Hello,

We are a small workshop that makes teaching aids to order, mostly single pieces for schools and clubs. We keep being asked for a wooden servo-driven gear gripper with a rolling wrist, worked from a thumb joystick. We expect to make about 10 a year.

It should pick up blocks, cups and card, from almost nothing up to 70 mm wide and up to 100 g. A square block must be held flat on its sides at any width. The wrist should roll 90 degrees each way from level, and make the half turn in about a second.

It stands loose on a classroom table, without a clamp, and must not tip with 150 g in the jaws. Without its leads it must fit a shelf bay 500 mm deep, 200 mm wide and 200 mm high in any pose, and weigh under 700 g. The room is dry.

The schools already have the electronics, which should ride on the unit: an Arduino Uno (68.6 x 53.3 mm), a joystick module on a 40 x 26 mm board, and a mini breadboard of 47 x 35 mm. Their bench supplies give 6 V and 3 A.

Pupils must see how it works, so nothing hidden, but no sharp wooden edges on the moving parts. They will leave the jaws clenched on a block for ten minutes, and that must not burn out a motor. One switch must cut the power to the motors. Teachers should be able to replace a worn or broken part with hand tools.

Material and bought parts should stay under 120 euros a unit, and we can't pay for tooling.

Regards

**Design reasoning**

**What the jaws have to do**

To hold 100 g between two rubbery faces at a friction of 0.5, each jaw must press with 0.98 / (2 x 0.5), or about 1 N. That is little. The harder demand is flat contact at every width up to 70 mm. Plain swinging arms about 100 mm long would each lean asin(35/100), or 20 degrees, at that width, and would hold a block by its edges. So each finger rides on a parallelogram: a crank and a link, both 48 mm between pivots, keep it pointing ahead.

The two cranks are cut in one piece with sector gears that mesh at 41 mm centres, so one servo moves both. The link pivots lie 28.5 mm ahead of the gear centres and 11 mm further in. Because of that inward step, crank and link are still 12 mm apart when the jaws are shut, and the parallelogram never goes flat.

The cranks swing from 2.4 degrees off straight ahead, where the tips meet, to 68 degrees. A jaw face then lies 48 sin 68 - 1.7 = 42.8 mm from the centre line. The gap at the tips is 85 mm.

**Teeth in wood**

I choose birch plywood over solid wood, because some teeth of a solid gear would stand across the grain and snap off. Eight teeth to the full circle are enough. The cranks turn less than 70 degrees, so three teeth on one gear and four on the other cover the travel. Twelve would be only about 5 mm wide, with gaps of about 3 mm at the root that a 3 mm cutter barely enters.

If the whole stall torque of 0.9 N m crosses the mesh, a tooth carries 0.9 / 0.0205 = 44 N. The narrower tooth, 7.4 mm wide, 6 mm thick and 8 mm long, then sees 6 x 44 x 8 / (6 x 7.4²), about 6 MPa. At 45 degrees to its grain, where it is weakest, birch plywood breaks at roughly 2 x 9.5 = 19 MPa, from its panel shear strength, so a stall leaves a factor of 3.

The follower's tips are relieved, so that contact starts late, near the line of centres, where wood rubs less. The teeth are waxed.

**Two servos and nothing between**

The cost limit settles the drives. Two standard metal-geared hobby servos turn the wrist and the drive gear directly, with no further reducer and no outer bearings. I count on 0.3 N m for long periods, at 0.4 A. Shared by two cranks, that gives 0.15 / 0.048 = 3.1 N at each jaw near closure. I estimate 2.3 N after friction, against the 1 N needed.

The wrist has an easy task. Hand and payload hang within about 10 mm of its axis and ask for less than 0.03 N m. At 260 degrees a second the half turn takes 0.7 s.

The price of leaving out a bearing is that the wrist servo's shaft carries the hand. The hand and 100 g bend it with about 0.24 N m, and the hollow 5.3 mm spline root has a section modulus of 13 mm³, so the stress is about 18 MPa. Trebled by the notches at the spline's roots it is 54 MPa, against a fatigue strength of about 138 MPa for C360 brass, as the model takes the shaft.

The grip servo hangs under the palm with its boss in a 12.1 mm seat, which sets the distance between the gears. The horn's hub and screw heads turn in a recess in the palm. An M3 clearance fit at the ears would place it less well.

**Standing on a table unclamped**

With the cranks wide open, the hand sweeps a radius of about 74 mm. I put the wrist axis 97 mm above the table, which leaves 23 mm. The servo sits in a window in a plain upright screwed to the end of a base board.

The unit would tip over the upright's front foot. The hand pulls forward with about 10.6 kg mm, and a load in the shut jaws acts 153 mm out. A board 150 mm long would weigh 123 g and, with servo and electronics, would hold only (9.8 + 7 - 10.6) / 0.153, or 41 g. Steel ballast would cure that, but it adds cost and uses up the mass limit. A board 280 x 70 x 18 mm weighs about 229 g and holds (33 + 7 - 10.6) / 0.153, or about 190 g. It also has room for the electronics. It is set 12 mm toward the operator. If it were centred, the joystick's board would hang 8 mm over the edge.

**Layers and pivots**

Palm and fingers share one layer, with gears and upper links 1 mm above. A second pair of links runs below, so each front pivot is held on both sides. The gears stay single because their servo is underneath.

Screws turning in bare plywood would soon wear it oval. Instead a brass bush, 5 mm outside, is pressed through palm or finger, and the bars turn on its ends in reamed 5.05 mm holes. The M4 screw clamps the bush, not the wood, and each bar keeps 0.3 mm of end play. Nylon washers part the layers.

Near closure the 12 mm spacing magnifies play. About 0.09 mm, from the hole clearances and some give in the wood, splays a jaw by 0.09 / 12, or 0.4 degrees. I toe the jaws in by the same angle. Red silicone tube stretched over the tips gives the friction.

Left open, the mesh could pinch a finger with about 15 N at lasting torque, and with up to 44 N at stall. So a plate of bare 1.6 mm circuit board covers it, on three spacers sunk 1 mm into the palm. It lies 1 mm above the gears, and cranks and links swing below it. The 8 mm between palm and plate are less than a small pupil's fingertip, which I take as 8.6 mm. Three slots, each 4 mm wide, keep the mesh in view, and two round openings leave the screws at the gear centres in reach.

**Ten a year from one sheet**

With no tooling allowed, all the flat moving parts, the palm, the flange and the upright are routed from 6.5 mm sheet faced to 6.0 mm. Facing matters because the tenons, bushes and gear heights all count on the thickness. Laser cutting would do the outlines, but not the horn seats, the palm's recess or the countersinks. Routing does these from the same zero. Inside corners of the outlines suit a 3 mm cutter, and every outline edge is rounded to 1 mm for small hands. The base is sawn and drilled. The bushes are parted from tube. The cover comes from the maker of the plug-on boards.

**Power that survives a clenched jaw**

A small board plugs onto the controller. It takes the 6 V supply through a resetting fuse and a stop switch, then through one fuse for each servo. The wrist's fuse trips at 1 A, below the stall current. The grip's must pass the pulses of a long grip, so it trips only at 1.5 A and mainly guards the lead. A shunt reports the grip current, and the controller's software must stop closing at 0.4 A.

The grip servo's lead hangs in a loop long enough for the half turn and is clipped to the side of the wrist servo. Polarised headers keep plugs from going on backwards.

**Putting it together and taking it apart**

The electronics go on the base first, then the upright with its servo. The palm is glued into the flange by two tenons. The linkage is stacked from above in a nest that holds the seven nuts. The hand goes onto the wrist spline and takes its centre screw, and the grip servo follows from below. Then the cover is screwed on over the gears. The plug-on board and the leads come last. Five screws free that servo again, and a driver then reaches the wrist screw under the palm.

**Check against the brief**

- Picking things up: missed for whatever stands on the table. The tips lie about 108 mm above the table when level and reach it in no pose, so an object must be handed to them or stood on something. Reaching it would take a third drive to lower the hand, so the buyer must say before release whether a loose stand, drawn away once the jaws hold, will do. Its height and the way it is drawn out then have to be worked out, and the model has no stand.
- Opening of 70 mm: met, 85 mm, and the tips close fully.
- Blocks held flat: to be tested. The toe-in is right only for the estimated play, and only near closure. At 70 mm crank and link are 29 mm apart, so about 0.2 degrees of it remain, or 0.1 mm along a sleeve, for the silicone to take up.
- 100 g: to be tested. The estimate is 2.3 N a jaw against 1 N.
- Roll of 90 degrees each way: met, with a servo that turns the full 180 degrees, which the parts list must ask for. Half turn in about a second: 0.7 s at full speed, with starting and stopping to be timed.
- No tipping at 150 g: met by calculation, about 190 g, or 150 g with its centre up to 30 mm beyond the tips (29.4 / 0.15 = 196 mm out).
- Shelf bay: met, 451 mm deep, about 148 mm wide and 171 mm high at the worst poses.
- Under 700 g: met, estimated at 525 g.
- School electronics and 6 V, 3 A supply: met. The inlet fuse holds 1.1 A, and the controller takes its own 5 V by USB. Its program, which turns the stick into moves, has still to be written.
- Ten minutes clenched: missed. It depends on the 0.4 A limit in software, since the grip's fuse may not trip on a stall of about 1.2 A. Before release the plug-on board needs a cut-out of its own that takes the power from a stalled grip servo, whatever program the controller runs. Its current and delay have to be tested against a long grip, and the jaws may let go when it acts. The model has no such cut-out.
- One switch: met by the circuit, though the model shows only the switch's holes. A switch that fits them and breaks the 2.2 A at which the inlet fuse trips has yet to be chosen. There is no brake, so the jaws may let go when it is used.
- Visible works, rounded moving parts: the second met, the first only in part. The slotted cover keeps fingers out of the mesh and leaves it in view, but its black board hides most of the rest of both gears. A clear polycarbonate plate of the same shape would show them, and the model doesn't have it yet. Outside it, crank and link can still squeeze a 10 mm finger between them as the jaws shut, with 0.3 / 0.023, or about 13 N, at lasting torque and three times that at stall. That stays open: each crank needs a thin guard above and below the gap, which the model lacks.
- Hand-tool repair: met, except that palm and flange are glued and change as one.
- 120 euros: not costed, so the parts must be priced before release. Direct hobby servos, one thickness for all the routed parts and standard screws serve it.

Two weak spots remain. A 5 N push down at the tips tips the loose unit. Ballast against it, about 0.2 kg at the board's far end, would break the mass limit, so the buyer must say whether such a push counts. If someone holds the base, it raises the wrist shaft to about 78 MPa with the payload, where even soft C360 brass yields only at about 124 MPa. And up to 1.1 mm of backlash at the teeth lets the empty follower jaw wag by 1.1 x 48 / 20.5 = 2.6 mm. The servo turns on 3 degrees past closure to take that up.

design.py (build123d, millimetres) builds the pieces and their assembly, and ends with product, the parts list, where each made piece names the folder of its shop programs. Its other words: bodies: what moves as one, the first standing still; joins: how the copies of a body hold; joints: a tree, each at 0 in the pose drawn; holds_by: the pair that keeps a setting, or hand, or load; stops: copies that meet at the end of a range; loops: pins that close a linkage; couples: gears, screws, belts and cables; cables: drawn only; order: each copy with the way it comes from, and how far; show: about six seconds of the product at work; carries: the load of its use; yearly: how many are made in a year; spec: the ratings, loads, sizes and flows of such a product; drives: what moves each axis; tools: tool points with their payload; tolerances: datums, sizes and fits that matter, by piece. Part 1 of 2:

FILE: design.py
"""Plywood gear gripper with wrist roll, on a base board with its joystick and controller."""
from math import asin, cos, degrees, radians, sin, sqrt

from build123d import *


# Plywood
PLY, SHEET = 6, 6.5  # birch sheet runs from 6.1 to 6.9 and is faced to one thickness, since tenons, bushes and gear heights depend on it
EDGE_R = 1  # every outline is rounded on both faces
INSIDE_R = 2  # inside corners leave room for a 3 mm router cutter
LEAD_IN = 0.3
M3_HOLE, M3_SINK = 3.4, 6.8  # for ISO 10642

# Standard metal-geared hobby servo, from its shaft and its ears' upper face
SERVO_L, SERVO_W, SERVO_R = 40.5, 20.2, 2
SERVO_SHAFT = 10.2  # from the near end of the case
SERVO_MID = SERVO_SHAFT - SERVO_L / 2
SERVO_BELOW, SERVO_ABOVE = 29, 7.1
EAR_SPAN, EAR_W, EAR_T, EAR_HOLE = 55.2, 18.5, 2.5, 4.4
EAR_PITCH = (10, 49.5)
EAR_HOLES = [(i * EAR_PITCH[0] / 2, SERVO_MID + j * EAR_PITCH[1] / 2) for j in (1, -1) for i in (-1, 1)]
BOSS_D, BOSS_H = 12, 4
SPLINE_D, SPLINE_ROOT, SPLINE_L, SPLINE_TEETH = 5.8, 5.3, 4.5, 25
SPLINE_TOP = SERVO_ABOVE + BOSS_H + SPLINE_L
SPLINE_THREAD, SPLINE_THREAD_L = 3, 7
LEAD_EXIT = (0, SERVO_SHAFT + 3, 4 - SERVO_BELOW)

# Round servo horns: nylon under the drive gear, and a tapped aluminium disc at the wrist, which carries the hand
HORN_D, HORN_T, HORN_HUB, HORN_H, HORN_WEB = 21, 2, 9, 5, 1.2
DISC_D, DISC_T = 20, 2.5
HORN_FACE = SPLINE_TOP + HORN_WEB
HORN_SCREWS, HORN_PILOT = (7.5, 3), 1.6  # radius, count
DISC_SCREWS = (7, 4)  # M3 on a circle of 14
HORN_SEAT_D, DISC_SEAT_D, HORN_SEAT = HORN_D + 0.3, DISC_D + 0.3, 0.8
HORN_ACCESS, DISC_ACCESS = 8, 6.5
HORN_TURN = 45

# Base and upright
BASE_L = 280  # outweighs the hand with 150 g in its jaws
BASE_W, BASE_T = 70, 18
BASE_Y = -12  # it stands out on the operator's side, where the joystick lies
UPRIGHT_W, UPRIGHT_H, UPRIGHT_R = 36, 129, 12
WRIST_Z = 97
WINDOW = (20.7, 41)
FOOT_SCREWS = [(-7.5, BASE_T / 2), (7.5, BASE_T / 2)]
FOOT_HOLE, FOOT_SINK, FOOT_PILOT, FOOT_PILOT_DEPTH = 3.2, 6.2, 2, 22

# Flange, about the wrist axis
PALM_RISE = 14  # the palm's top face above the axis
FLANGE_CORNERS = [(19, 27), (37, 9), (15, -16)]
FLANGE_R = 7
FLANGE_BACK = HORN_FACE - HORN_SEAT
TENON_W, TENON_Y, TENON_PLAY = 14, 18, 0.1
TENON_CORNER_R, MORTISE_R = 1.5, 1.1

# Linkage, in the palm's frame: x from the upright's front face, z from the palm's top face
GEAR_X, GEAR_Y = -42.5, 20.5
LINK_X, LINK_Y = -71, 9.5
CRANK_L, BAR_W, BAR_R = 48, 10, 4
WASHER_T, GEAR_WASHER_T, SERVO_WASHER_T, THRUST_T = 0.8, 1, 0.5, 1
LONG_PIVOT, SHORT_PIVOT = 28, 22  # M4 screws that end past their nuts

# Pivots: a brass bush is pressed to depth through the palm or finger, the bars turn on its ends, and the screw is drawn onto it with 0.4 N m
BUSH_D, BUSH_BORE, BUSH_CHAMFER = 5, 4.1, 0.1
BUSH_SEAT, PIVOT_HOLE = 4.9, 5.05  # both reamed
END_PLAY = 0.3  # of each bar
BUSH_END = THRUST_T + PLY + END_PLAY
LONG_BUSH, SHORT_BUSH = PLY + 2 * BUSH_END, PLY + BUSH_END

# Palm
PALM_BACK = -FLANGE_BACK
PALM_CORNERS = [(PALM_BACK, 40, 5), (-52, 44, 20), (-77, 15, 10)]  # x, y, radius
PALM_NOTCH, PALM_RELIEF = 3.5, 4.5
HORN_RECESS_D, HORN_RECESS = 22, 3
BOSS_SEAT = BOSS_D + 0.1  # takes the grip servo's boss, and so sets the gears' centres
SPACER_FLATS, SPACER_L = 5.5, 9  # tapped: they stay on the palm, and the servo is screwed to them from below
SEMS_L, SEMS_SPRING_T = 8, 0.8

# Mesh cover, in the palm's frame: a bare circuit board above the gears, on the same spacers as the grip servo
COVER_POSTS = [(-24, 34), (-24, -34), (-64, 0)]  # clear of teeth, cranks and links in every pose
COVER_SEAT_D, COVER_SEAT = 7, 1  # sinks the spacers, so that no finger fits below the cover
COVER_CORNERS, COVER_R = [(-17, 40), (-52, 32), (-68.5, 3.5)], 3
COVER_EYE = 20  # opens over the solid hubs only, and leaves their screws in reach
COVER_SLOT, COVER_SLOT_PITCH = (32, 4), 6  # the mesh is seen through these

# Sector gears: eight round teeth to the full circle, waxed, with 0.4 to 1.1 of backlash
TEETH, HUB_R, TOOTH_TIP_R, ROOT_R = 8, 16, 2, 3
DRIVE_TOOTH = (8, 19.5, 8, 24.5)  # width, shoulder, radius of the flank, tip
FOLLOWER_TOOTH = (7.4, 19, 7, 24)  # relieved, so that it is met late, near the line of centres
TOOTH_STEP = 360 / TEETH
DRIVE_TEETH = [(k + 1.5) * TOOTH_STEP for k in range(3)]
FOLLOWER_TEETH = [-(k + 1) * TOOTH_STEP for k in range(4)]

# Finger, from its front pivot
TOE_IN = 0.4  # what the pivots' play and the wood give under a grip, so that the jaws then lie parallel
FINGER_HEEL = Vector(GEAR_X - LINK_X, GEAR_Y - LINK_Y).rotate(Axis.Z, -TOE_IN)
SHANK_W, KNEE_R = 13, 8
TIP_L, TIP_W, TIP_CORNER_R, JAW_FACE = 45.5, 12, 1.5, 10.5
SLEEVE_L, SLEEVE_WALL, SLEEVE_GRIP = 25, 1, 0.6  # round tube 10 x 12, stretched 9% on the finger and drawn in the finger's section
SLEEVE_W, SLEEVE_H = TIP_W - SLEEVE_GRIP + 2 * SLEEVE_WALL, PLY - SLEEVE_GRIP + 2 * SLEEVE_WALL
SLEEVE_R = EDGE_R + SLEEVE_WALL
SLEEVE_FACE = JAW_FACE + SLEEVE_WALL - SLEEVE_GRIP / 2

ROLL, OPEN, OPEN_MORE = 22, 63, 5  # the hand's roll from level, the cranks' angle from straight ahead, and how much further they open
SHUT = degrees(asin((SLEEVE_FACE + TIP_L * sin(radians(TOE_IN)) - LINK_Y) / CRANK_L))  # the tips meet
SQUEEZE = 3  # the grip servo turns on so far, to take up backlash and play and press on thin things

# Electronics, on the 0.1 inch grid
PITCH, PCB_T, PIN, CONTACT, PIN_HOLE, STRIP_H = 2.54, 1.6, 0.64, 0.6, 1, 2.5
BREADBOARD, BREADBOARD_COLUMNS = (47, 35, 8.5), 17  # mini, 170 points
BREADBOARD_X, BREADBOARD_Y = 65, -24
STICK_X, STICK_Y = 26, -26  # beside the wrist servo, with free air above the cap
STICK_BOARD, STICK_BOX, STICK_PIVOT, STICK_TILT = (40, 26), (16, 16, 11), 7.5, 20
STICK_EDGE = 17  # from the stick to the board's near end, and to its header
STICK_HOLES = [(i * 13, j * 10) for i in (-1, 1) for j in (-1, 1)]
BOARD_LIFT, BOARD_HOLE, BOARD_PILOT, BOARD_PILOT_DEPTH = 3, 3.2, 1.6, 11  # joystick and controller are screwed down on spacers
UNO_X, UNO_L, UNO_W, SOCKET_H = 93, 27 * PITCH, 21 * PITCH, 8.5  # Arduino Uno R3, USB end toward +x
UNO_ROW = 9.5 * PITCH
UNO_HOLES = [(PITCH, 7.5 * PITCH), (PITCH, -3.5 * PITCH), (21 * PITCH, -UNO_ROW), (21.5 * PITCH, UNO_ROW)]
UNO_STRIPS = {"D0-D7": (5.5 * PITCH, -UNO_ROW, 8), "D8-SCL": (15.1 * PITCH, -UNO_ROW, 10), "A5-A0": (4.5 * PITCH, UNO_ROW, 6), "power": (12.5 * PITCH, UNO_ROW, 8)}
SHIELD_L, SHIELD_R = 57, 2
SHIELD_HEADERS = {"joystick": (4 * PITCH, 17, 5), "wrist": (10 * PITCH, 17, 3), "grip": (14.5 * PITCH, 17, 3)}
SHIELD_PARTS = {  # first lead, step to the next, leads, hole
    "terminal": ((52.5, 21), -2 * PITCH, 2, 1.3), "capacitor": ((42, 3), -3.5, 2, 0.8), "switch": ((42, -17), PITCH, 3, 0.8),
    "servo lamp": ((4, -5), PITCH, 2, 0.9), "supply lamp": ((4, -17), PITCH, 2, 0.9)}
TERMINAL, TERMINAL_WAY = (9.8, 13.8), 4
PIN_L, PIN_TAIL, PLUG_H, WIRE_D = 6, 3, 14, 1.2
HEADER_W, HEADER_H, HEADER_WALL, HEADER_PIN_L, HEADER_HOLE = 5.8, 3.2, (0.9, 11.7), 7.5, 1.2  # KK 254 polarised header
CLIP_X, CLIP_Z, CLIP_L, CLIP_T = 22, 74, 10, 1  # holds the grip servo's lead on the wrist servo's far side

ON_FLOOR = (Align.CENTER, Align.CENTER, Align.MIN)
HANGING = (Align.CENTER, Align.CENTER, Align.MAX)


def corner(sketch, x, y):
    """The sketch's corner nearest to a point."""
    return sketch.vertices().sort_by_distance((x, y, 0))[0]


def routed(outline):
    """A plywood blank of that outline, its edges rounded."""
    with BuildPart() as blank:
        extrude(outline, PLY, dir=(0, 0, 1))
        levels = blank.edges().group_by(Axis.Z)
        fillet(levels[0] + levels[-1], EDGE_R)
    return blank.part


def mouths(part, d, *levels):
    """The rims of the holes of that diameter, in the faces at those heights."""
    return [e for e in part.edges().filter_by(GeomType.CIRCLE) if e.is_closed and abs(e.radius - d / 2) < 0.01 and round(e.arc_center.Z, 2) in levels]


def horn_holes(screws, turn=0):
    """Where a horn's screws lie."""
    radius, count = screws
    return [(radius * cos(a), radius * sin(a)) for k in range(count) for a in [radians(turn + k * 360 / count)]]


def pin_row(x, y, count):
    """The pins of a header that lies along x, from the left."""
    return [(x + (k - (count - 1) / 2) * PITCH, y) for k in range(count)]


UPRIGHT_BOLTS = [(x, WRIST_Z + y) for x, y in EAR_HOLES]
PALM_BOLTS = [(GEAR_X + x, GEAR_Y + y) for x, y in EAR_HOLES]
PALM_PIVOTS = [(GEAR_X, -GEAR_Y), (LINK_X, -LINK_Y), (LINK_X, LINK_Y)]
MORTISES = [(side * TENON_Y, PALM_RISE - PLY / 2) for side in (-1, 1)]
BASE_PILOTS = [(UNO_X - PLY + x, BASE_Y + y) for x, y in UNO_HOLES] + [(STICK_X - PLY - y, STICK_Y + x) for x, y in STICK_HOLES]
STICK_HEADER = Plane((STICK_EDGE, 0, PCB_T + HEADER_W / 2), (0, 1, 0), (1, 0, 0)).location


# ---------------------------------------------------------------- made pieces

def make_base():
    with BuildPart() as base:
        with Locations((0, BASE_Y)):
            Box(BASE_L, BASE_W, BASE_T, align=(Align.MIN, Align.CENTER, Align.MIN))
        with BuildSketch(Plane.YZ):
            with Locations(*FOOT_SCREWS):
                Circle(FOOT_PILOT / 2)
        extrude(amount=FOOT_PILOT_DEPTH, mode=Mode.SUBTRACT)
        with Locations(*[(x, y, BASE_T) for x, y in BASE_PILOTS]):
            Hole(BOARD_PILOT / 2, BOARD_PILOT_DEPTH)
    return base.part


def make_upright():
    with BuildSketch() as outline:
        Rectangle(UPRIGHT_W, UPRIGHT_H, align=(Align.CENTER, Align.MIN))
        fillet(outline.vertices().group_by(Axis.Y)[-1], UPRIGHT_R)
        fillet(outline.vertices().group_by(Axis.Y)[0], INSIDE_R)
    blank = routed(outline.sketch)
    with BuildPart() as upright:
        add(blank)
        with BuildSketch():
            with Locations((0, WRIST_Z + SERVO_MID)):
                RectangleRounded(*WINDOW, INSIDE_R)  # takes a standard servo case
        extrude(amount=PLY, mode=Mode.SUBTRACT)
        fillet(upright.faces().sort_by(Axis.Z)[0].inner_wires()[0].edges(), EDGE_R)  # leads the servo in
        with Locations(*[(x, y, PLY) for x, y in UPRIGHT_BOLTS]):
            CounterSinkHole(M3_HOLE / 2, M3_SINK / 2, counter_sink_angle=90)
        with Locations(*[(x, y, PLY) for x, y in FOOT_SCREWS]):
            CounterSinkHole(FOOT_HOLE / 2, FOOT_SINK / 2, counter_sink_angle=90)
    return upright.part


def make_flange():
    with BuildSketch() as outline:
        Polygon(*reversed(FLANGE_CORNERS), *[(-x, y) for x, y in FLANGE_CORNERS], align=None)
        fillet(outline.vertices(), FLANGE_R)
    blank = routed(outline.sketch)
    with BuildPart() as flange:
        add(blank)
        Cylinder(DISC_SEAT_D / 2, HORN_SEAT, align=ON_FLOOR, mode=Mode.SUBTRACT)  # centres the horn
        Hole(DISC_ACCESS / 2)
        with Locations(*horn_holes(DISC_SCREWS, HORN_TURN)):
            Hole(M3_HOLE / 2)
        with BuildSketch():
            with Locations(*MORTISES):
                RectangleRounded(TENON_W + 2 * TENON_PLAY, PLY + 2 * TENON_PLAY, MORTISE_R)
        extrude(amount=PLY, mode=Mode.SUBTRACT)
        chamfer(mouths(flange, DISC_SEAT_D, 0), LEAD_IN)
    return flange.part


def make_palm():
    inner, outer = TENON_Y - TENON_W / 2, TENON_Y + TENON_W / 2
    notch, tenon_end = PALM_BACK - PALM_NOTCH, PALM_BACK + PLY
    half = [(notch, inner, INSIDE_R), (tenon_end, inner, TENON_CORNER_R), (tenon_end, outer, TENON_CORNER_R), (notch, outer, INSIDE_R),
            (notch, outer + PALM_RELIEF, INSIDE_R), (PALM_BACK, outer + PALM_RELIEF, 1.2), *PALM_CORNERS]
    corners = half + [(x, -y, r) for x, y, r in reversed(half)]
    with BuildSketch() as outline:
        Polygon(*[(x, y) for x, y, _ in corners], align=None)
        for x, y, r in corners:
            fillet(corner(outline, x, y), r)
    blank = routed(outline.sketch)
    with BuildPart() as palm:
        add(blank)
        with Locations((GEAR_X, GEAR_Y, PLY)):
            CounterBoreHole(BOSS_SEAT / 2, HORN_RECESS_D / 2, HORN_RECESS)
        with Locations(*[(x, y, PLY) for x, y in COVER_POSTS]):
            CounterBoreHole(M3_HOLE / 2, COVER_SEAT_D / 2, COVER_SEAT)
        with Locations(*PALM_PIVOTS):
            Hole(BUSH_SEAT / 2)
        with Locations(*[(x, y, PLY) for x, y in PALM_BOLTS]):
            CounterSinkHole(M3_HOLE / 2, M3_SINK / 2, counter_sink_angle=90)
        chamfer(mouths(palm, BUSH_SEAT, 0, PLY) + mouths(palm, BOSS_SEAT, 0), LEAD_IN)
    return palm.part


def gear_outline(angles, width, shoulder, flank_r, tip):
    """A hub with its crank along +x and a tooth at each of the angles."""
    side = width / 2
    crown = side - flank_r + sqrt(flank_r**2 - (tip - shoulder) ** 2)
    with BuildSketch() as tooth:
        with BuildLine():
            Polyline((HUB_R / 2, 0), (HUB_R / 2, side), (shoulder, side))
            RadiusArc((shoulder, side), (tip, crown), flank_r)
            Line((tip, crown), (tip, 0))
            mirror(about=Plane.XZ)
        make_face()
        fillet([corner(tooth, tip, crown), corner(tooth, tip, -crown)], TOOTH_TIP_R)
    with BuildSketch() as outline:
        Circle(HUB_R)
        with Locations((CRANK_L / 2, 0)):
            RectangleRounded(CRANK_L + BAR_W, BAR_W, BAR_R)
        for angle in angles:
            add(tooth.sketch, rotation=angle)
        roots = [v for v in outline.vertices() if abs(Vector(v).length - HUB_R) < 0.01]
        beside_crank = [v for v in roots if v.X > HUB_R * cos(radians(TOOTH_STEP))]
        fillet([v for v in roots if v not in beside_crank], ROOT_R)
        fillet([corner(outline, v.X, v.Y) for v in beside_crank], INSIDE_R)
    return outline.sketch


def make_drive_gear():
    blank = routed(gear_outline(DRIVE_TEETH, *DRIVE_TOOTH))
    with BuildPart() as gear:
        add(blank)
        Cylinder(HORN_SEAT_D / 2, HORN_SEAT, align=ON_FLOOR, mode=Mode.SUBTRACT)  # centres the horn
        Hole(HORN_ACCESS / 2)
        with Locations(*horn_holes(HORN_SCREWS, HORN_TURN)):
            Hole(HORN_PILOT / 2)
        with Locations((CRANK_L, 0)):
            Hole(PIVOT_HOLE / 2)
        chamfer(mouths(gear, PIVOT_HOLE, 0, PLY) + mouths(gear, HORN_SEAT_D, 0), LEAD_IN)
    return gear.part


def make_follower_gear():
    blank = routed(gear_outline(FOLLOWER_TEETH, *FOLLOWER_TOOTH))
    with BuildPart() as gear:
        add(blank)
        with Locations((0, 0), (CRANK_L, 0)):
            Hole(PIVOT_HOLE / 2)
        chamfer(mouths(gear, PIVOT_HOLE, 0, PLY), LEAD_IN)
    return gear.part


def make_link():
    with BuildSketch() as outline:
        with Locations((CRANK_L / 2, 0)):
            RectangleRounded(CRANK_L + BAR_W, BAR_W, BAR_R)
    blank = routed(outline.sketch)
    with BuildPart() as link:
        add(blank)
        with Locations((0, 0), (CRANK_L, 0)):
            Hole(PIVOT_HOLE / 2)
        chamfer(mouths(link, PIVOT_HOLE, 0, PLY), LEAD_IN)
    return link.part


def make_finger():
    heel = FINGER_HEEL
    inward = Vector(heel.Y, -heel.X).normalized() * SHANK_W / 2
    knee = inward - heel * ((JAW_FACE + inward.Y) / heel.Y)  # where the shank's inner edge meets the jaw face
    back = TIP_W - JAW_FACE
    with BuildSketch() as outline:
        SlotCenterPoint(heel / 2, heel, SHANK_W)
        Polygon((-TIP_L, back), (-TIP_L, -JAW_FACE), (knee.X, knee.Y), (inward.X, inward.Y), (0, back), align=None)
        fillet([corner(outline, -TIP_L, back), corner(outline, -TIP_L, -JAW_FACE)], TIP_CORNER_R)
        fillet([corner(outline, knee.X, knee.Y), corner(outline, -SHANK_W / 2, back)], KNEE_R)
    blank = routed(outline.sketch)
    with BuildPart() as finger:
        add(blank)
        with Locations((0, 0), FINGER_HEEL):
            Hole(BUSH_SEAT / 2)
        chamfer(mouths(finger, BUSH_SEAT, 0, PLY), LEAD_IN)
    return finger.part


def pivot_bush(length):
    """A length of drawn brass tube, chamfered at both ends."""
    with BuildPart() as bush:
        Cylinder(BUSH_D / 2, length, align=ON_FLOOR)
        chamfer(bush.edges().filter_by(GeomType.CIRCLE), BUSH_CHAMFER)
        Hole(BUSH_BORE / 2)
    return bush.part


def make_long_pivot_bush():
    return pivot_bush(LONG_BUSH)


def make_short_pivot_bush():
    return pivot_bush(SHORT_BUSH)


def make_jaw_sleeve():
    with BuildPart() as sleeve:
        with BuildSketch(Plane.YZ):
            RectangleRounded(SLEEVE_W, SLEEVE_H, SLEEVE_R)
            RectangleRounded(TIP_W - SLEEVE_GRIP, PLY - SLEEVE_GRIP, EDGE_R, mode=Mode.SUBTRACT)
        extrude(amount=SLEEVE_L)
    return sleeve.part


def make_servo_shield():
    with BuildPart() as shield:
        with BuildSketch():
            RectangleRounded(SHIELD_L, UNO_W, SHIELD_R, align=(Align.MIN, Align.CENTER))
            for rows, hole in ((UNO_STRIPS, PIN_HOLE), (SHIELD_HEADERS, HEADER_HOLE)):
                with Locations(*[pin for row in rows.values() for pin in pin_row(*row)]):
                    Circle(hole / 2, mode=Mode.SUBTRACT)
            for (x, y), step, leads, hole in SHIELD_PARTS.values():
                with Locations(*[(x + k * step, y) for k in range(leads)]):
                    Circle(hole / 2, mode=Mode.SUBTRACT)
        extrude(amount=PCB_T)
    return shield.part


def make_mesh_cover():
    with BuildPart() as cover:
        with BuildSketch() as outline:
            Polygon(*COVER_CORNERS, *[(x, -y) for x, y in reversed(COVER_CORNERS)], align=None)
            fillet(outline.vertices(), COVER_R)
            with Locations(*COVER_POSTS):
                Circle(M3_HOLE / 2, mode=Mode.SUBTRACT)
            with Locations((GEAR_X, GEAR_Y), (GEAR_X, -GEAR_Y)):
                Circle(COVER_EYE / 2, mode=Mode.SUBTRACT)
            with Locations((GEAR_X, 0)):
                with GridLocations(0, COVER_SLOT_PITCH, 1, 3):
                    SlotOverall(*COVER_SLOT, mode=Mode.SUBTRACT)
        extrude(amount=PCB_T)
    return cover.part


# ---------------------------------------------------------------- bought pieces

def spline_outline():
    """The 25-tooth output spline of a standard servo."""
    step = radians(180 / SPLINE_TEETH)
    with BuildSketch() as spline:
        Polygon(*[(r * cos(k * step), r * sin(k * step)) for k, r in enumerate([SPLINE_D / 2, SPLINE_ROOT / 2] * SPLINE_TEETH)], align=None)
    return spline.sketch


def make_servo_case():
    lid_screws = [(i * (SERVO_W / 2 - 3), SERVO_MID + j * (SERVO_L / 2 - 3), -SERVO_BELOW) for i in (-1, 1) for j in (-1, 1)]
    with BuildPart() as case:
        with BuildSketch(Plane.XY.offset(-SERVO_BELOW)):
            with Locations((0, SERVO_MID)):
                RectangleRounded(SERVO_W, SERVO_L, SERVO_R)
        extrude(amount=SERVO_BELOW + SERVO_ABOVE)
        levels = case.edges().group_by(Axis.Z)
        chamfer(levels[0] + levels[-1], 0.8)
        for seam in (-SERVO_BELOW + 4, -7):  # between lid, middle and gear cover
            with BuildSketch(Plane.XY.offset(seam)):
                with Locations((0, SERVO_MID)):
                    RectangleRounded(SERVO_W + 1, SERVO_L + 1, SERVO_R)
                    RectangleRounded(SERVO_W - 0.6, SERVO_L - 0.6, SERVO_R, mode=Mode.SUBTRACT)
            extrude(amount=0.3, mode=Mode.SUBTRACT)
        with BuildSketch():
            with Locations((0, SERVO_MID)):
                RectangleRounded(EAR_W, EAR_SPAN, 1)
            with Locations(*EAR_HOLES):
                Circle(EAR_HOLE / 2, mode=Mode.SUBTRACT)
            with Locations((0, SERVO_MID)):
                with GridLocations(EAR_PITCH[0], EAR_SPAN, 2, 2):
                    Rectangle(2.4, 4, mode=Mode.SUBTRACT)
        extrude(amount=-EAR_T)
        with BuildSketch(Plane.XY.offset(SERVO_ABOVE)):
            Circle(9)
            with Locations((0, -12)):
                RectangleRounded(15, 22, 2)
        extrude(amount=1.5)
        with Locations((0, 0, SERVO_ABOVE)):
            Cylinder(BOSS_D / 2, BOSS_H, align=ON_FLOOR)
        with Locations((0, 0, SERVO_ABOVE + BOSS_H)):
            Hole(3.05, 8)
        with Locations(*lid_screws):
            Cylinder(1.9, 1.5, align=ON_FLOOR, mode=Mode.SUBTRACT)
        with Locations(*[(x, y, z + 0.3) for x, y, z in lid_screws]):
            Cylinder(1.6, 1.2, align=ON_FLOOR)
            Box(2, 0.5, 1.2, mode=Mode.SUBTRACT)
            Box(0.5, 2, 1.2, mode=Mode.SUBTRACT)
        with Locations(LEAD_EXIT):
            Box(5, 4, 3.5, align=(Align.CENTER, Align.MAX, Align.CENTER))  # the lead's grommet
    return case.part


def make_servo_output():
    spline = spline_outline()
    with BuildPart() as output:
        with Locations((0, 0, SERVO_ABOVE + BOSS_H)):
            Cylinder(3, 8, align=HANGING)
        extrude(Pos(0, 0, SERVO_ABOVE + BOSS_H) * spline, SPLINE_L)
        with Locations((0, 0, SPLINE_TOP)):
            Hole(SPLINE_THREAD / 2, SPLINE_THREAD_L)
    return output.part


def round_horn(d, thickness, screws, hole):
    spline = spline_outline()
    with BuildPart() as horn:
        Cylinder(d / 2, thickness, align=HANGING)
        Cylinder(HORN_HUB / 2, HORN_H, align=HANGING)
        extrude(Pos(0, 0, -HORN_H) * spline, HORN_H - HORN_WEB, mode=Mode.SUBTRACT)
        Hole(SPLINE_THREAD / 2 + 0.1)
        with Locations(*horn_holes(screws)):
            Hole(hole / 2)
    return horn.part


def make_servo_horn():
    return round_horn(HORN_D, HORN_T, HORN_SCREWS, 2.3)


def make_wrist_horn():
    return round_horn(DISC_D, DISC_T, DISC_SCREWS, 3)


def pan_screw(d, length, head_d, head_h, slotted=False, point=0):
    """A pan head screw with a cross recess, a slot through it if slotted, and a point if it cuts its own thread."""
    with BuildPart() as screw:
        with BuildSketch(Plane.XZ):
            with BuildLine():
                Polyline((0, head_h), (0, -length), (0.1 * d if point else 0.4 * d, -length), (d / 2, (point or 0.1 * d) - length), (d / 2, 0), (head_d / 2, 0), (head_d / 2, 0.4 * head_h))
                TangentArc((0, head_h), (head_d / 2, 0.4 * head_h), tangent=(1, 0))
            make_face()
        revolve(axis=Axis.Z)
        with Locations((0, 0, head_h)):
            Box(head_d if slotted else d, 0.25 * d, head_h, mode=Mode.SUBTRACT)
            Box(0.25 * d, d, head_h, mode=Mode.SUBTRACT)
    return screw.part


def countersunk_screw(d, length, head_d, point=0):
    """A countersunk screw: with a point and a cross recess for wood, else with a hexagon socket."""
    with BuildPart() as screw:
        with BuildSketch(Plane.XZ):
            Polygon((0, 0), (0, -length), (0.1 if point else 0.4 * d, -length), (d / 2, (point or 0.1 * d) - length), (d / 2, (d - head_d) / 2), (head_d / 2, 0), align=None)
        revolve(axis=Axis.Z)
        with BuildSketch():
            if point:
                Rectangle(d, 0.25 * d)
                Rectangle(0.25 * d, d)
            else:
                RegularPolygon(d / 3, 6, major_radius=False)
        extrude(amount=-0.4 * d, mode=Mode.SUBTRACT)
    return screw.part


def lock_nut(d, across_flats, hex_h, height):
    with BuildPart() as nut:
        with BuildSketch():
            RegularPolygon(across_flats / 2, 6, major_radius=False)
        extrude(amount=hex_h)
        Cylinder(0.47 * across_flats, height, align=ON_FLOOR)
        fillet(nut.edges().sort_by(Axis.Z)[-1], 0.15 * d)
        Hole(d / 2)
    return nut.part


def ring(bore, outside, height):
    with BuildPart() as piece:
        Cylinder(outside / 2, height, align=ON_FLOOR)
        Hole(bore / 2)
    return piece.part


def make_long_pivot_screw():
    return pan_screw(4, LONG_PIVOT, 8, 3.1, slotted=True)


def make_short_pivot_screw():
    return pan_screw(4, SHORT_PIVOT, 8, 3.1, slotted=True)


def make_pivot_nut():
    return lock_nut(4, 7, 3.2, 5)


def make_pivot_washer():
    return ring(4.3, 9, WASHER_T)


def make_thrust_washer():
    return ring(5.3, 10, THRUST_T)


def make_gear_washer():
    return ring(4.3, 12, GEAR_WASHER_T)


def make_wrist_servo_screw():
    return countersunk_screw(3, 14, 6.7)


def make_grip_servo_screw():
    return countersunk_screw(3, 10, 6.7)


def make_ear_screw():
    """A sems screw, with its captive spring and plain washers; the plain one bears on z = 0."""
    lift = SERVO_WASHER_T + SEMS_SPRING_T
    plain = pan_screw(3, SEMS_L, 5.6, 2.4)
    with BuildPart() as screw:
        add(Pos(0, 0, lift) * plain)
        Cylinder(2.8, lift, align=ON_FLOOR)
        Cylinder(3.5, SERVO_WASHER_T, align=ON_FLOOR)
    return screw.part


def make_servo_nut():
    return lock_nut(3, 5.5, 2.4, 4)


def make_servo_washer():
    return ring(3.2, 7, SERVO_WASHER_T)


def make_servo_spacer():
    with BuildPart() as spacer:
        with BuildSketch():
            RegularPolygon(SPACER_FLATS / 2, 6, major_radius=False)
        extrude(amount=SPACER_L)
        Hole(1.5)
    return spacer.part


def make_spline_screw():
    return pan_screw(SPLINE_THREAD, 6, 5.6, 2.4)


def make_flange_screw():
    return pan_screw(3, 8, 5.6, 2.4)


def make_horn_screw():
    return pan_screw(2.2, 6.5, 4.2, 1.8, point=1.8)


def make_foot_screw():
    return countersunk_screw(3, 25, 6, point=3.6)


def make_controller_screw():
    return pan_screw(2.2, 13, 4.2, 1.8, point=1.8)


def make_controller_spacer():
    return ring(2.7, 5, BOARD_LIFT)


def make_breadboard():
    length, width, height = BREADBOARD
    with BuildPart() as board:
        Box(length, width, height, align=HANGING)
        Box((BREADBOARD_COLUMNS - 2) * PITCH, 2.5, 2, align=HANGING, mode=Mode.SUBTRACT)
        with Locations((0, -width / 2, -height)):
            Box(3, 3, 6, align=ON_FLOOR)  # dovetail lug
        with BuildSketch():
            with GridLocations(0, 7 * PITCH, 1, 2):
                with GridLocations(PITCH, PITCH, BREADBOARD_COLUMNS, 5):
                    Rectangle(CONTACT, CONTACT)
        extrude(amount=-6.5, mode=Mode.SUBTRACT)
    return board.part


def make_joystick_body():
    header = keyed_header(5)
    with BuildPart() as body:
        with BuildSketch():
            with Locations((-STICK_EDGE, 0)):
                RectangleRounded(*STICK_BOARD, 1.5, align=(Align.MIN, Align.CENTER))
            with Locations(*STICK_HOLES):
                Circle(BOARD_HOLE / 2, mode=Mode.SUBTRACT)
        extrude(amount=PCB_T)
        add(STICK_HEADER * header)
        with Locations(*[(STICK_EDGE - PIN_TAIL, y, PCB_T) for y, _ in pin_row(0, 0, 5)]):
            Box(PIN, PIN, (HEADER_W + PIN) / 2, align=ON_FLOOR)  # the header's bent tails
        with Locations((0, 0, PCB_T)):
            Box(*STICK_BOX, align=ON_FLOOR)  # gimbal
            with PolarLocations(STICK_BOX[0] / 2 + 1.5, 2, start_angle=0, angular_range=180):
                Box(3, 10, 10, align=ON_FLOOR)  # potentiometers
            with Locations((-STICK_BOX[0] / 2 - 3, 0)):
                Box(6, 7, 5, align=ON_FLOOR)  # push switch
        with Locations((0, 0, STICK_PIVOT)):
            Sphere(4.05, mode=Mode.SUBTRACT)
            Cone(2.5, 5.5, 6, align=ON_FLOOR, mode=Mode.SUBTRACT)
    return body.part


def make_joystick_knob():
    with BuildPart() as knob:
        with BuildSketch(Plane.XZ):
            with BuildLine():
                ThreePointArc((0, -4), (4, 0), (2, sqrt(12)))
                Line((2, sqrt(12)), (2, 12.5))
                RadiusArc((2, 12.5), (9.5, 9), 12.6)
                Line((9.5, 9), (10.5, 9.5))
                RadiusArc((10.5, 9.5), (4.5, 13.5), -14)
                Polyline((4.5, 13.5), (4.5, 17), (9, 17))
                ThreePointArc((9, 17), (10, 18.5), (8.5, 20))
                RadiusArc((8.5, 20), (0, 21), -37)
                Line((0, 21), (0, -4))
            make_face()
        revolve(axis=Axis.Z)
    return knob.part


def make_controller():
    with BuildPart() as uno:
        with BuildSketch():
            RectangleRounded(UNO_L, UNO_W, 1, align=(Align.MIN, Align.CENTER))
            with Locations(*UNO_HOLES):
                Circle(BOARD_HOLE / 2, mode=Mode.SUBTRACT)
        extrude(amount=PCB_T)
        for x, y, count in UNO_STRIPS.values():
            with Locations((x, y, PCB_T)):
                Box(count * PITCH, PITCH, SOCKET_H, align=ON_FLOOR)
        with BuildSketch(Plane.XY.offset(PCB_T + SOCKET_H)):
            with Locations(*[pin for row in UNO_STRIPS.values() for pin in pin_row(*row)]):
                Rectangle(CONTACT, CONTACT)
        extrude(amount=-7, mode=Mode.SUBTRACT)
        for x, y, size in [(UNO_L - 2, -11.5, (16, 12, 11)), (UNO_L - 5, 19, (14, 9, 11)), (23, 10, (35.5, 10, 7)), (50, 0, (11, 4.5, 3.5)), (63, -22.5, (6, 6, 3.5))]:
            with Locations((x, y, PCB_T)):
                Box(*size, align=ON_FLOOR)  # USB socket, supply jack, processor, crystal, reset key
        with Locations((45, 17, PCB_T), (51.5, 17, PCB_T)):
            Cylinder(3, 6, align=ON_FLOOR)
        with Locations((UNO_L + 6, -11.5, PCB_T + 6)):
            Box(16, 8.5, 7.5, mode=Mode.SUBTRACT)
        with Locations((UNO_L + 2, 19, PCB_T + 6.5)):
            Cylinder(3.1, 18, rotation=(0, 90, 0), mode=Mode.SUBTRACT)
    return uno.part


def pin_strip(count):
    """A 0.1 inch pin header: its moulding stands on z = 0, the solder tails point down."""
    with BuildPart() as strip:
        Box(count * PITCH, PITCH, STRIP_H, align=ON_FLOOR)
        with Locations(*[(x, y, -PIN_TAIL) for x, y in pin_row(0, 0, count)]):
            Box(PIN, PIN, PIN_TAIL + STRIP_H + PIN_L, align=ON_FLOOR)
    return strip.part


def keyed_header(count):
    """A pin header with a wall along one side, which the rib of a reversed plug meets."""
    with BuildPart() as header:
        Box(count * PITCH, HEADER_W, HEADER_H, align=ON_FLOOR)
        with Locations((0, (HEADER_WALL[0] - HEADER_W) / 2)):
            Box((count - 1) * PITCH, *HEADER_WALL, align=ON_FLOOR)
        with Locations(*[(x, y, -PIN_TAIL) for x, y in pin_row(0, 0, count)]):
            Box(PIN, PIN, PIN_TAIL + HEADER_H + HEADER_PIN_L, align=ON_FLOOR)
    return header.part


def plug(count):
    """A crimp housing for a pin header, with a key rib at its first way."""
    with BuildPart() as housing:
        Box(count * PITCH, PITCH, PLUG_H, align=ON_FLOOR)
        with Locations((*pin_row(0, PITCH / 2, count)[0], 0)):
            Box(0.8, 2, PLUG_H / 2, align=ON_FLOOR)
        with Locations(*pin_row(0, 0, count)):
            Box(CONTACT, CONTACT, HEADER_PIN_L, align=ON_FLOOR, mode=Mode.SUBTRACT)
            with Locations((0, 0, HEADER_PIN_L)):
                Box(1.7, 1.7, PLUG_H, align=ON_FLOOR, mode=Mode.SUBTRACT)  # the wire's way to its contact
    return housing.part


def make_supply_terminal():
    step = -SHIELD_PARTS["terminal"][1]
    with BuildPart() as terminal:
        Box(2 * step, *TERMINAL, align=ON_FLOOR)
        chamfer(terminal.edges().filter_by(Axis.X).group_by(Axis.Z)[-1], 2)
        with GridLocations(step, 0, 2, 1):
            Box(0.9, 0.9, 3.5, align=HANGING)
            with Locations((0, 0, TERMINAL[1])):
                Cylinder(1.9, 2, align=HANGING, mode=Mode.SUBTRACT)
                Box(0.7, 3.4, 2.8, align=HANGING, mode=Mode.SUBTRACT)
            with Locations((0, TERMINAL[0] / 2, TERMINAL_WAY)):
                Box(3, 8, 3.5, mode=Mode.SUBTRACT)
    return terminal.part


def make_analogue_strip():
    return pin_strip(6)


def make_eight_pin_strip():
    return pin_strip(8)


def make_digital_strip():
    return pin_strip(10)


def make_servo_header():
    return keyed_header(3)


def make_joystick_header():
    return keyed_header(5)


def make_servo_plug():
    return plug(3)


def make_joystick_plug():
    return plug(5)


def make_lead_clip():
    """An adhesive pad with a tongue that presses a flat lead, which runs along x."""
    with BuildPart() as clip:
        Box(CLIP_L, CLIP_L, CLIP_T, align=ON_FLOOR)
        with BuildSketch(Plane.YZ):
            with Locations((0, CLIP_T)):
                Rectangle(7, WIRE_D + CLIP_T, align=(Align.CENTER, Align.MIN))
                Rectangle(4.4, WIRE_D, align=(Align.CENTER, Align.MIN), mode=Mode.SUBTRACT)
                Rectangle(4, WIRE_D / 2, align=(Align.MAX, Align.MIN), mode=Mode.SUBTRACT)  # the lead snaps in here
        extrude(amount=CLIP_L / 2 - 1, both=True)
    return clip.part

# ---------------------------------------------------------------- places

FLIP = Rot(180, 0, 0)
UPPER = THRUST_T  # underside of the gears and the upper links
LOWER = -PLY - BUSH_END  # underside of the lower links
HEADS = BUSH_END
SIDES = (1, -1)  # far, near

upright_at = Plane((PLY, 0, 0), (0, -1, 0), (-1, 0, 0)).location
wrist_servo_at = upright_at * Pos(0, WRIST_Z)
flange_at = wrist_servo_at * Rot(0, 0, -ROLL) * Pos(0, 0, FLANGE_BACK)
hand_at = Pos(0, 0, WRIST_Z) * Rot(ROLL, 0, 0) * Pos(0, 0, PALM_RISE)
grip_servo_at = hand_at * Pos(GEAR_X, GEAR_Y, -PLY - SPACER_L)
posts_at = [hand_at * Pos(x, y, -COVER_SEAT) for x, y in COVER_POSTS]
crank_at = [hand_at * Pos(GEAR_X, s * GEAR_Y) * Rot(0, 0, s * (180 - OPEN)) for s in SIDES]
link_at = [hand_at * Pos(LINK_X, s * LINK_Y) * Rot(0, 0, s * (180 - OPEN)) for s in SIDES]
heel_at = [at * Pos(CRANK_L, 0) for at in crank_at]
knee_at = [at * Pos(CRANK_L, 0) for at in link_at]
finger_at = [knee_at[0] * Rot(0, 0, OPEN - 180 + TOE_IN) * Pos(0, 0, -PLY), knee_at[1] * Rot(0, 0, 180 - OPEN - TOE_IN) * FLIP]
horn_at = [flange_at * Pos(0, 0, HORN_SEAT) * Rot(0, 0, HORN_TURN), crank_at[0] * Pos(0, 0, UPPER + HORN_SEAT) * Rot(0, 0, HORN_TURN)]
long_pivots = [link_at[0], knee_at[0], link_at[1], knee_at[1]]
short_pivots = [*heel_at, crank_at[1]]
ears_at = [servo * Pos(x, y) for servo in (wrist_servo_at, grip_servo_at) for x, y in EAR_HOLES]
clip_at = Plane((CLIP_X, SERVO_W / 2, CLIP_Z), (1, 0, 0), (0, 1, 0)).location
breadboard_at = Pos(BREADBOARD_X, BREADBOARD_Y, BASE_T + BREADBOARD[2])
joystick_at = Pos(STICK_X, STICK_Y, BASE_T + BOARD_LIFT) * Rot(0, 0, 90)
uno_at = Pos(UNO_X, BASE_Y, BASE_T + BOARD_LIFT)
board_screws_at = [at * Pos(x, y) for at, holes in ((uno_at, UNO_HOLES), (joystick_at, STICK_HOLES)) for x, y in holes]
shield_at = uno_at * Pos(0, 0, PCB_T + SOCKET_H + STRIP_H)
strip_at = {name: shield_at * Pos(x, y) * FLIP for name, (x, y, _) in UNO_STRIPS.items()}
header_at = {name: shield_at * Pos(x, y, PCB_T) for name, (x, y, _) in SHIELD_HEADERS.items()}
header_at["stick"] = joystick_at * STICK_HEADER
terminal_at = shield_at * Pos(*SHIELD_PARTS["terminal"][0], PCB_T) * Pos(-PITCH, 0)

if __name__ == "__main__":
    link, finger, sleeve = make_link(), make_finger(), make_jaw_sleeve()
    long_bush, short_bush = make_long_pivot_bush(), make_short_pivot_bush()
    case, output = make_servo_case(), make_servo_output()
    long_screw, short_screw, nut = make_long_pivot_screw(), make_short_pivot_screw(), make_pivot_nut()
    washer, thrust, spacer = make_pivot_washer(), make_thrust_washer(), make_servo_spacer()
    wrist_screw, grip_screw, servo_nut, servo_washer = make_wrist_servo_screw(), make_grip_servo_screw(), make_servo_nut(), make_servo_washer()
    spline_screw, horn_screw, foot_screw = make_spline_screw(), make_horn_screw(), make_foot_screw()
    flange_screw, ear_screw, board_screw, board_spacer = make_flange_screw(), make_ear_screw(), make_controller_screw(), make_controller_spacer()
    eight_pins, servo_header, servo_plug, joystick_plug = make_eight_pin_strip(), make_servo_header(), make_servo_plug(), make_joystick_plug()
    assembly = Compound(children=[
        Pos(PLY, 0, 0) * make_base(),  # Base-1
        upright_at * make_upright(),  # Upright-1
        *[upright_at * Pos(x, y, PLY) * foot_screw for x, y in FOOT_SCREWS],  # Foot screw
        *[at * case for at in (wrist_servo_at, grip_servo_at)],  # Servo case
        *[at * Pos(0, 0, -HORN_FACE) * output for at in horn_at],  # Servo output
        horn_at[0] * make_wrist_horn(),  # Wrist horn-1
        horn_at[1] * make_servo_horn(),  # Servo horn-1
        *[at * spline_screw for at in horn_at],  # Spline screw
        *[horn_at[0] * Pos(x, y, PLY - HORN_SEAT) * flange_screw for x, y in horn_holes(DISC_SCREWS)],  # Flange screw
        *[horn_at[1] * Pos(x, y, -HORN_T) * FLIP * horn_screw for x, y in horn_holes(HORN_SCREWS)],  # Horn screw
        *[at * Pos(0, 0, PLY) * wrist_screw for at in ears_at[:4]],  # Wrist servo screw
        *[at * Pos(0, 0, SPACER_L + PLY) * grip_screw for at in ears_at[4:]],  # Grip servo screw
        *[at * spacer for at in ears_at[4:]],  # Servo spacer
        *[at * Pos(0, 0, -EAR_T) * FLIP * ear_screw for at in ears_at[4:]],  # Ear screw
        *[at * Pos(0, 0, -EAR_T) * FLIP * servo_washer for at in ears_at[:4]],  # Servo washer
        *[at * Pos(0, 0, -EAR_T - SERVO_WASHER_T) * FLIP * servo_nut for at in ears_at[:4]],  # Servo nut
        flange_at * make_flange(),  # Flange-1
        hand_at * Pos(0, 0, -PLY) * make_palm(),  # Palm-1
        hand_at * Pos(0, 0, SPACER_L - COVER_SEAT) * make_mesh_cover(),  # Mesh cover-1
        *[at * spacer for at in posts_at],  # Servo spacer
        *[at * Pos(0, 0, COVER_SEAT - PLY) * FLIP * flange_screw for at in posts_at],  # Flange screw
        *[at * Pos(0, 0, SPACER_L + PCB_T) * spline_screw for at in posts_at],  # Spline screw
        crank_at[0] * Pos(0, 0, UPPER) * make_drive_gear(),  # Drive gear-1
        crank_at[1] * Pos(0, 0, UPPER) * make_follower_gear(),  # Follower gear-1
        *[at * Pos(0, 0, z) * link for at in link_at for z in (UPPER, LOWER)],  # Link
        *[at * finger for at in finger_at],  # Finger
        *[at * Pos(-TIP_L, TIP_W / 2 - JAW_FACE, PLY / 2) * sleeve for at in finger_at],  # Jaw sleeve
        *[at * Pos(0, 0, LOWER) * long_bush for at in long_pivots],  # Long pivot bush
        *[at * Pos(0, 0, -PLY) * short_bush for at in short_pivots],  # Short pivot bush
        *[at * Pos(0, 0, HEADS) * Rot(0, 0, 50) * long_screw for at in long_pivots],  # Long pivot screw
        *[at * Pos(0, 0, HEADS + t) * short_screw for at, t in zip(short_pivots, (WASHER_T, WASHER_T, GEAR_WASHER_T))],  # Short pivot screw
        *[at * thrust for at in long_pivots + short_pivots],  # Thrust washer
        *[at * Pos(0, 0, -PLY - THRUST_T) * thrust for at in long_pivots],  # Thrust washer
        *[at * Pos(0, 0, LOWER) * FLIP * washer for at in long_pivots],  # Pivot washer
        *[at * Pos(0, 0, -PLY) * FLIP * washer for at in short_pivots],  # Pivot washer
        *[at * Pos(0, 0, HEADS) * washer for at in heel_at],  # Pivot washer
        crank_at[1] * Pos(0, 0, HEADS) * make_gear_washer(),  # Gear washer-1
        *[at * Pos(0, 0, LOWER - WASHER_T) * FLIP * nut for at in long_pivots],  # Pivot nut
        *[at * Pos(0, 0, -PLY - WASHER_T) * FLIP * nut for at in short_pivots],  # Pivot nut
        clip_at * make_lead_clip(),  # Lead clip-1
        breadboard_at * make_breadboard(),  # Breadboard-1
        joystick_at * make_joystick_body(),  # Joystick body-1
        joystick_at * Pos(0, 0, STICK_PIVOT) * make_joystick_knob(),  # Joystick knob-1
        uno_at * make_controller(),  # Controller-1
        *[at * Pos(0, 0, -BOARD_LIFT) * board_spacer for at in board_screws_at],  # Controller spacer
        *[at * Pos(0, 0, PCB_T) * board_screw for at in board_screws_at],  # Controller screw
        shield_at * make_servo_shield(),  # Servo shield-1
        strip_at["A5-A0"] * make_analogue_strip(),  # Analogue strip-1
        strip_at["D8-SCL"] * make_digital_strip(),  # Digital strip-1
        *[strip_at[name] * eight_pins for name in ("D0-D7", "power")],  # Eight-pin strip
        terminal_at * make_supply_terminal(),  # Supply terminal-1
        header_at["joystick"] * make_joystick_header(),  # Joystick header-1
        *[header_at[name] * servo_header for name in ("wrist", "grip")],  # Servo header
        *[header_at[name] * Pos(0, 0, HEADER_H) * joystick_plug for name in ("joystick", "stick")],  # Joystick plug
        *[header_at[name] * Pos(0, 0, HEADER_H) * servo_plug for name in ("wrist", "grip")],  # Servo plug
    ])


def point(at, *offset):
    return list((at * Pos(*offset)).position) if offset else list(at.position)


def way(at, *direction):
    return list((at * Pos(*direction)).position - at.position)


def copies(name, *numbers):
    return [f"{name}-{n}" for n in numbers]


def put(names, side, travel=30):
    return {"put": names if isinstance(names, list) else [names], "from": side, "travel": travel}


def on_ears(name, servo):
    """Four copies at a servo's ears; the pair under the grommet comes in from the end."""
    return [{"put": copies(name, 1, 2), "path": [way(servo, 0, 0, -10), way(servo, 0, 30, 0)]}, put(copies(name, 3, 4), way(servo, 0, 0, -1), 40)]


def thread(male, d, pitch, start, end, holes=((0, 0),)):
    return [{"male": male, "d": d, "pitch": pitch, "from": [x, y, start], "to": [x, y, end]} for x, y in holes]


def plywood(folder):
    return {"folder": folder, "material": "plywood", "finish": "maple"}


def bush_seats(face, seats):
    """The band of the seats that the bushes are pressed into; the underside and two of the seats are the datums."""
    axes = [[x, y, PLY / 2] for x, y in seats]
    return {"datums": [[*face, 0], *axes[:2]], "features": [{"at": at, "d": BUSH_SEAT, "size": "H9"} for at in axes]}


def connector(name, grams):
    return {"bought": name, "material": "PBT-GF30", "finish": "black plastic", "grams": grams}


def into_plug(header, k):
    """A wire's last stretch, down one way of a plug to the header's pin."""
    at = header_at[header]
    return [["frame", point(at, k * PITCH, 0, HEADER_H + z), way(at, 0, 0, -1)] for z in (PLUG_H, HEADER_PIN_L)]


def servo_lead(start, body, bends, header):
    """Signal, supply and ground wire, side by side from a servo's grommet to its plug."""
    return [{"d": WIRE_D, "finish": f"{colour} plastic", "through": [
        [body, point(start * Pos(LEAD_EXIT), k * 1.3, 0, 0), way(start, 0, 1, 0)],
        *[[on, list(Vector(at) + Vector(across) * k * 1.3), heading] for on, at, heading, across in bends],
        *into_plug(header, k)]} for k, colour in ((-1, "yellow"), (0, "red"), (1, "black"))]


def jumpers(k, colour):
    """The two wires of one column of the breadboard: to the joystick's plug, and to the shield's."""
    outer, inner = (point(breadboard_at, 3 * k * PITCH, row * PITCH, 0) for row in (5.5, 4.5))
    x = outer[0]
    return [{"d": WIRE_D, "finish": f"{colour} plastic", "through": [*path, *into_plug(header, k)]} for header, path in (
        ("stick", [["frame", outer, UP], ["frame", [x - 2, -2, 36], [-0.4, 1, 0]], ["frame", [37 - k, 19 + 2 * k, 29 + k], [-1, 0, -0.3]]]),
        ("joystick", [["frame", inner, UP], ["frame", [x + 4, -7 - k, 48 - 2 * k], [0.6, 0.6, 0.8]], ["frame", [93 + k * PITCH, 5 - 2 * k, 61 - k], BACK]]))]


SERVO = "standard hobby servo with potentiometer, metal gears, two ball bearings, 4.8-6 V, 1.05 N m and 1.4 A at stall, 25T spline"
JOYSTICK = "thumb joystick module, two 10k potentiometers, spring-centred, with push switch and polarised header"
UP, DOWN, FRONT, BACK = [0, 0, 1], [0, 0, -1], [-1, 0, 0], [1, 0, 0]
ABOVE, BELOW = way(hand_at, 0, 0, 1), way(hand_at, 0, 0, -1)
STROKE = OPEN - SHUT
LINKS = [("far link", 0, UPPER + PLY / 2), ("far lower link", 0, LOWER + PLY / 2), ("near link", 1, UPPER + PLY / 2), ("near lower link", 1, LOWER + PLY / 2)]
STRIPS = ["Analogue strip-1", "Digital strip-1", *copies("Eight-pin strip", 1, 2)]
HEADERS = ["Joystick header-1", *copies("Servo header", 1, 2)]
PLUGS = ["Joystick plug-1", *copies("Servo plug", 1, 2)]
BUSHES = {"Palm-1": [*copies("Long pivot bush", 1, 3), "Short pivot bush-3"],
          "Finger-1": ["Long pivot bush-2", "Short pivot bush-1"], "Finger-2": ["Long pivot bush-4", "Short pivot bush-2"]}

product = {
    "name": "Wooden servo-driven gear gripper with wrist roll",
    "yearly": 10,
    "pieces": {
        "Base": plywood("base"),
        "Upright": plywood("upright"),
        "Flange": plywood("flange"),
        "Palm": plywood("palm"),
        "Drive gear": plywood("drive_gear"),
        "Follower gear": plywood("follower_gear"),
        "Link": plywood("link"),
        "Finger": plywood("finger"),
        "Jaw sleeve": {"folder": "jaw_sleeve", "material": "silicone", "finish": "#b01c22 plastic"},
        "Servo shield": {"folder": "servo_shield", "material": "FR4", "finish": "black plastic"},
        "Mesh cover": {"folder": "mesh_cover", "material": "FR4", "finish": "black plastic"},
        "Long pivot bush": {"folder": "long_pivot_bush", "material": "brass C260", "finish": "brass"},
        "Short pivot bush": {"folder": "short_pivot_bush", "material": "brass C260", "finish": "brass"},
        "Servo case": {"bought": SERVO, "material": "ABS", "finish": "black plastic", "grams": 53},
        "Servo output": {"bought": SERVO, "material": "brass C360", "finish": "brass", "grams": 2,
                         "threads": thread(False, SPLINE_THREAD, 0.5, SPLINE_TOP, SPLINE_TOP - SPLINE_THREAD_L)},
        "Servo horn": {"bought": "round servo horn 21 mm, 25T spline", "material": "PA6", "finish": "black plastic", "grams": 1},
        "Wrist horn": {"bought": "aluminium servo disc horn 20 mm, 25T spline, 4 x M3 on 14", "material": "aluminium 6061-T6", "finish": "black paint", "grams": 2,
                       "threads": thread(False, 3, 0.5, 0, -DISC_T, horn_holes(DISC_SCREWS))},
        "Spline screw": {"bought": "ISO7045 M3x6"},
        "Flange screw": {"bought": "ISO7045 M3x8"},
        "Horn screw": {"bought": "TAPPING 2.2x6.5"},
        "Foot screw": {"bought": "WOOD 3x25", "finish": "brass"},
        "Wrist servo screw": {"bought": "ISO10642 M3x14", "finish": "zinc steel"},
        "Grip servo screw": {"bought": "ISO10642 M3x10", "finish": "zinc steel"},
        "Ear screw": {"bought": f"sems pan head screw M3x{SEMS_L}, with captive spring and plain washers", "material": "bolt steel 23MnB4", "finish": "zinc steel",
                      "threads": thread(True, 3, 0.5, 0, SERVO_WASHER_T + SEMS_SPRING_T - SEMS_L)},
        "Servo spacer": {"bought": "brass hexagon spacer M3 x 9, tapped through", "material": "brass C360", "finish": "brass", "threads": thread(False, 3, 0.5, 0, SPACER_L)},
        "Servo washer": {"bought": "ISO7089 M3"},
        "Servo nut": {"bought": "ISO10511 M3"},
        "Long pivot screw": {"bought": f"DIN 7985 pan head screw, slot and cross, M4x{LONG_PIVOT}", "material": "bolt steel 23MnB4", "finish": "zinc steel", "threads": thread(True, 4, 0.7, 0, -LONG_PIVOT)},
        "Short pivot screw": {"bought": f"DIN 7985 pan head screw, slot and cross, M4x{SHORT_PIVOT}", "material": "bolt steel 23MnB4", "finish": "zinc steel", "threads": thread(True, 4, 0.7, 0, -SHORT_PIVOT)},
        "Thrust washer": {"bought": "NYLON M5"},
        "Pivot washer": {"bought": "ISO7089 M4"},
        "Gear washer": {"bought": "DIN 9021 large washer M4", "material": "mild steel S235", "finish": "zinc steel"},
        "Pivot nut": {"bought": "ISO10511 M4"},
        "Lead clip": {"bought": "self-adhesive cable clip 10 x 10 for a flat lead", "material": "PA6", "finish": "black plastic"},
        "Breadboard": {"bought": "mini solderless breadboard, 170 points, self-adhesive", "material": "ABS", "finish": "#ddd6bb plastic", "grams": 13},
        "Joystick body": {"bought": JOYSTICK, "material": "PBT-GF30", "finish": "#1c2622 plastic", "grams": 9},
        "Joystick knob": {"bought": JOYSTICK, "material": "ABS", "finish": "black plastic", "grams": 2},
        "Controller": {"bought": "Arduino Uno R3 controller board, 5 V by USB", "material": "FR4", "finish": "#12384f plastic", "grams": 25},
        "Controller spacer": {"bought": "nylon spacer 2.7 x 5 x 3", "material": "PA6", "finish": "white plastic"},
        "Controller screw": {"bought": "TAPPING 2.2x13"},
        "Analogue strip": connector("pin header 1x6, 2.54 mm", 0.4),
        "Eight-pin strip": connector("pin header 1x8, 2.54 mm", 0.5),
        "Digital strip": connector("pin header 1x10, 2.54 mm", 0.6),
        "Servo header": connector("KK 254 polarised pin header 1x3, 2.54 mm, 3 A", 0.4),
        "Joystick header": connector("KK 254 polarised pin header 1x5, 2.54 mm", 0.6),
        "Supply terminal": connector("screw terminal, 2 ways, 5.08 mm, inlet for the 6 V 3 A DC supply", 2.5),
        "Servo plug": connector("servo plug with key rib, 3 ways, 2.54 mm, 3 A", 0.5),
        "Joystick plug": connector("crimp plug with key rib, 5 ways, 2.54 mm", 0.8),
    },
    "bodies": {
        "frame": ["Base-1"],
        "hand": ["Servo output-1", "Wrist horn-1", "Spline screw-1", *copies("Flange screw", 1, 2, 3, 4), "Flange-1", "Palm-1", *BUSHES["Palm-1"], "Servo case-2",
                 *copies("Grip servo screw", 1, 2, 3, 4), *copies("Servo spacer", 1, 2, 3, 4), *copies("Ear screw", 1, 2, 3, 4),
                 *copies("Long pivot screw", 1, 3), "Short pivot screw-3", "Gear washer-1", *copies("Thrust washer", 1, 3, 7, 8, 10), *copies("Pivot washer", 1, 3, 7), *copies("Pivot nut", 1, 3, 7),
                 "Mesh cover-1", *copies("Servo spacer", 5, 6, 7), *copies("Flange screw", 5, 6, 7), *copies("Spline screw", 3, 4, 5)],
        "far crank": ["Servo output-2", "Servo horn-1", "Spline screw-2", *copies("Horn screw", 1, 2, 3), "Drive gear-1"],
        "near crank": ["Follower gear-1"],
        "far link": ["Link-1"],
        "far lower link": ["Link-2"],
        "near link": ["Link-3"],
        "near lower link": ["Link-4"],
        "far finger": ["Finger-1", *BUSHES["Finger-1"], "Jaw sleeve-1", "Long pivot screw-2", "Short pivot screw-1", *copies("Thrust washer", 2, 5, 9), *copies("Pivot washer", 2, 5, 8), *copies("Pivot nut", 2, 5)],
        "near finger": ["Finger-2", *BUSHES["Finger-2"], "Jaw sleeve-2", "Long pivot screw-4", "Short pivot screw-2", *copies("Thrust washer", 4, 6, 11), *copies("Pivot washer", 4, 6, 9), *copies("Pivot nut", 4, 6)],
        "stick": ["Joystick knob-1"],
    },
    "joins": [
        ["Palm-1", "Flange-1", "glue"],
        # These two stick by their own adhesive pads
        ["Breadboard-1", "Base-1", "glue"],
        ["Lead clip-1", "Servo case-1", "glue"],
        *[[f"Jaw sleeve-{n}", f"Finger-{n}", "press"] for n in (1, 2)],
        *[[bush, seat, "press"] for seat, bushes in BUSHES.items() for bush in bushes],
        *[[strip, "Servo shield-1", "solder"] for strip in [*STRIPS, *HEADERS, "Supply terminal-1"]],
        # These are pins in sprung contacts, plugged and unplugged by hand
        ["Joystick plug-2", "Joystick body-1", "press"],
        *[[strip, "Controller-1", "press"] for strip in STRIPS],
        *[[housing, header, "press"] for housing, header in zip(PLUGS, HEADERS)],
    ],
    "joints": [
        {"name": "wrist roll", "type": "hinge", "on": "frame", "moves": "hand", "at": point(horn_at[0]), "axis": BACK, "range": [-90 - ROLL, 90 - ROLL]},
        {"name": "grip", "type": "hinge", "on": "hand", "moves": "far crank", "at": point(horn_at[1]), "axis": ABOVE, "range": [-OPEN_MORE, STROKE + SQUEEZE]},
        {"name": "follower", "type": "hinge", "on": "hand", "moves": "near crank", "at": point(crank_at[1], 0, 0, UPPER + PLY / 2), "axis": ABOVE},
        *[{"name": body, "type": "hinge", "on": "hand", "moves": body, "at": point(link_at[n], 0, 0, z), "axis": ABOVE} for body, n, z in LINKS],
        *[{"name": f"{side} finger", "type": "hinge", "on": f"{side} crank", "moves": f"{side} finger", "at": point(at), "axis": ABOVE} for side, at in zip(("far", "near"), heel_at)],
        # The stick is a two-axis gimbal that doesn't turn about itself, and a spring in the unit centres it when the thumb lets go
        {"name": "stick", "type": "ball", "on": "frame", "moves": "stick", "at": point(joystick_at, 0, 0, STICK_PIVOT), "axis": UP,
         "range": [-STICK_TILT, STICK_TILT], "holds_by": "hand"},
    ],
    "loops": [{"between": [body, ("far finger", "near finger")[n]], "at": point(knee_at[n], 0, 0, z), "axis": ABOVE} for body, n, z in LINKS],
    "couples": [{"follows": "follower", "drive": "grip", "ratio": -1, "between": ["Follower gear-1", "Drive gear-1"]}],
    "stops": [{"joint": "grip", "at": STROKE, "between": ["Jaw sleeve-1", "Jaw sleeve-2"]}],
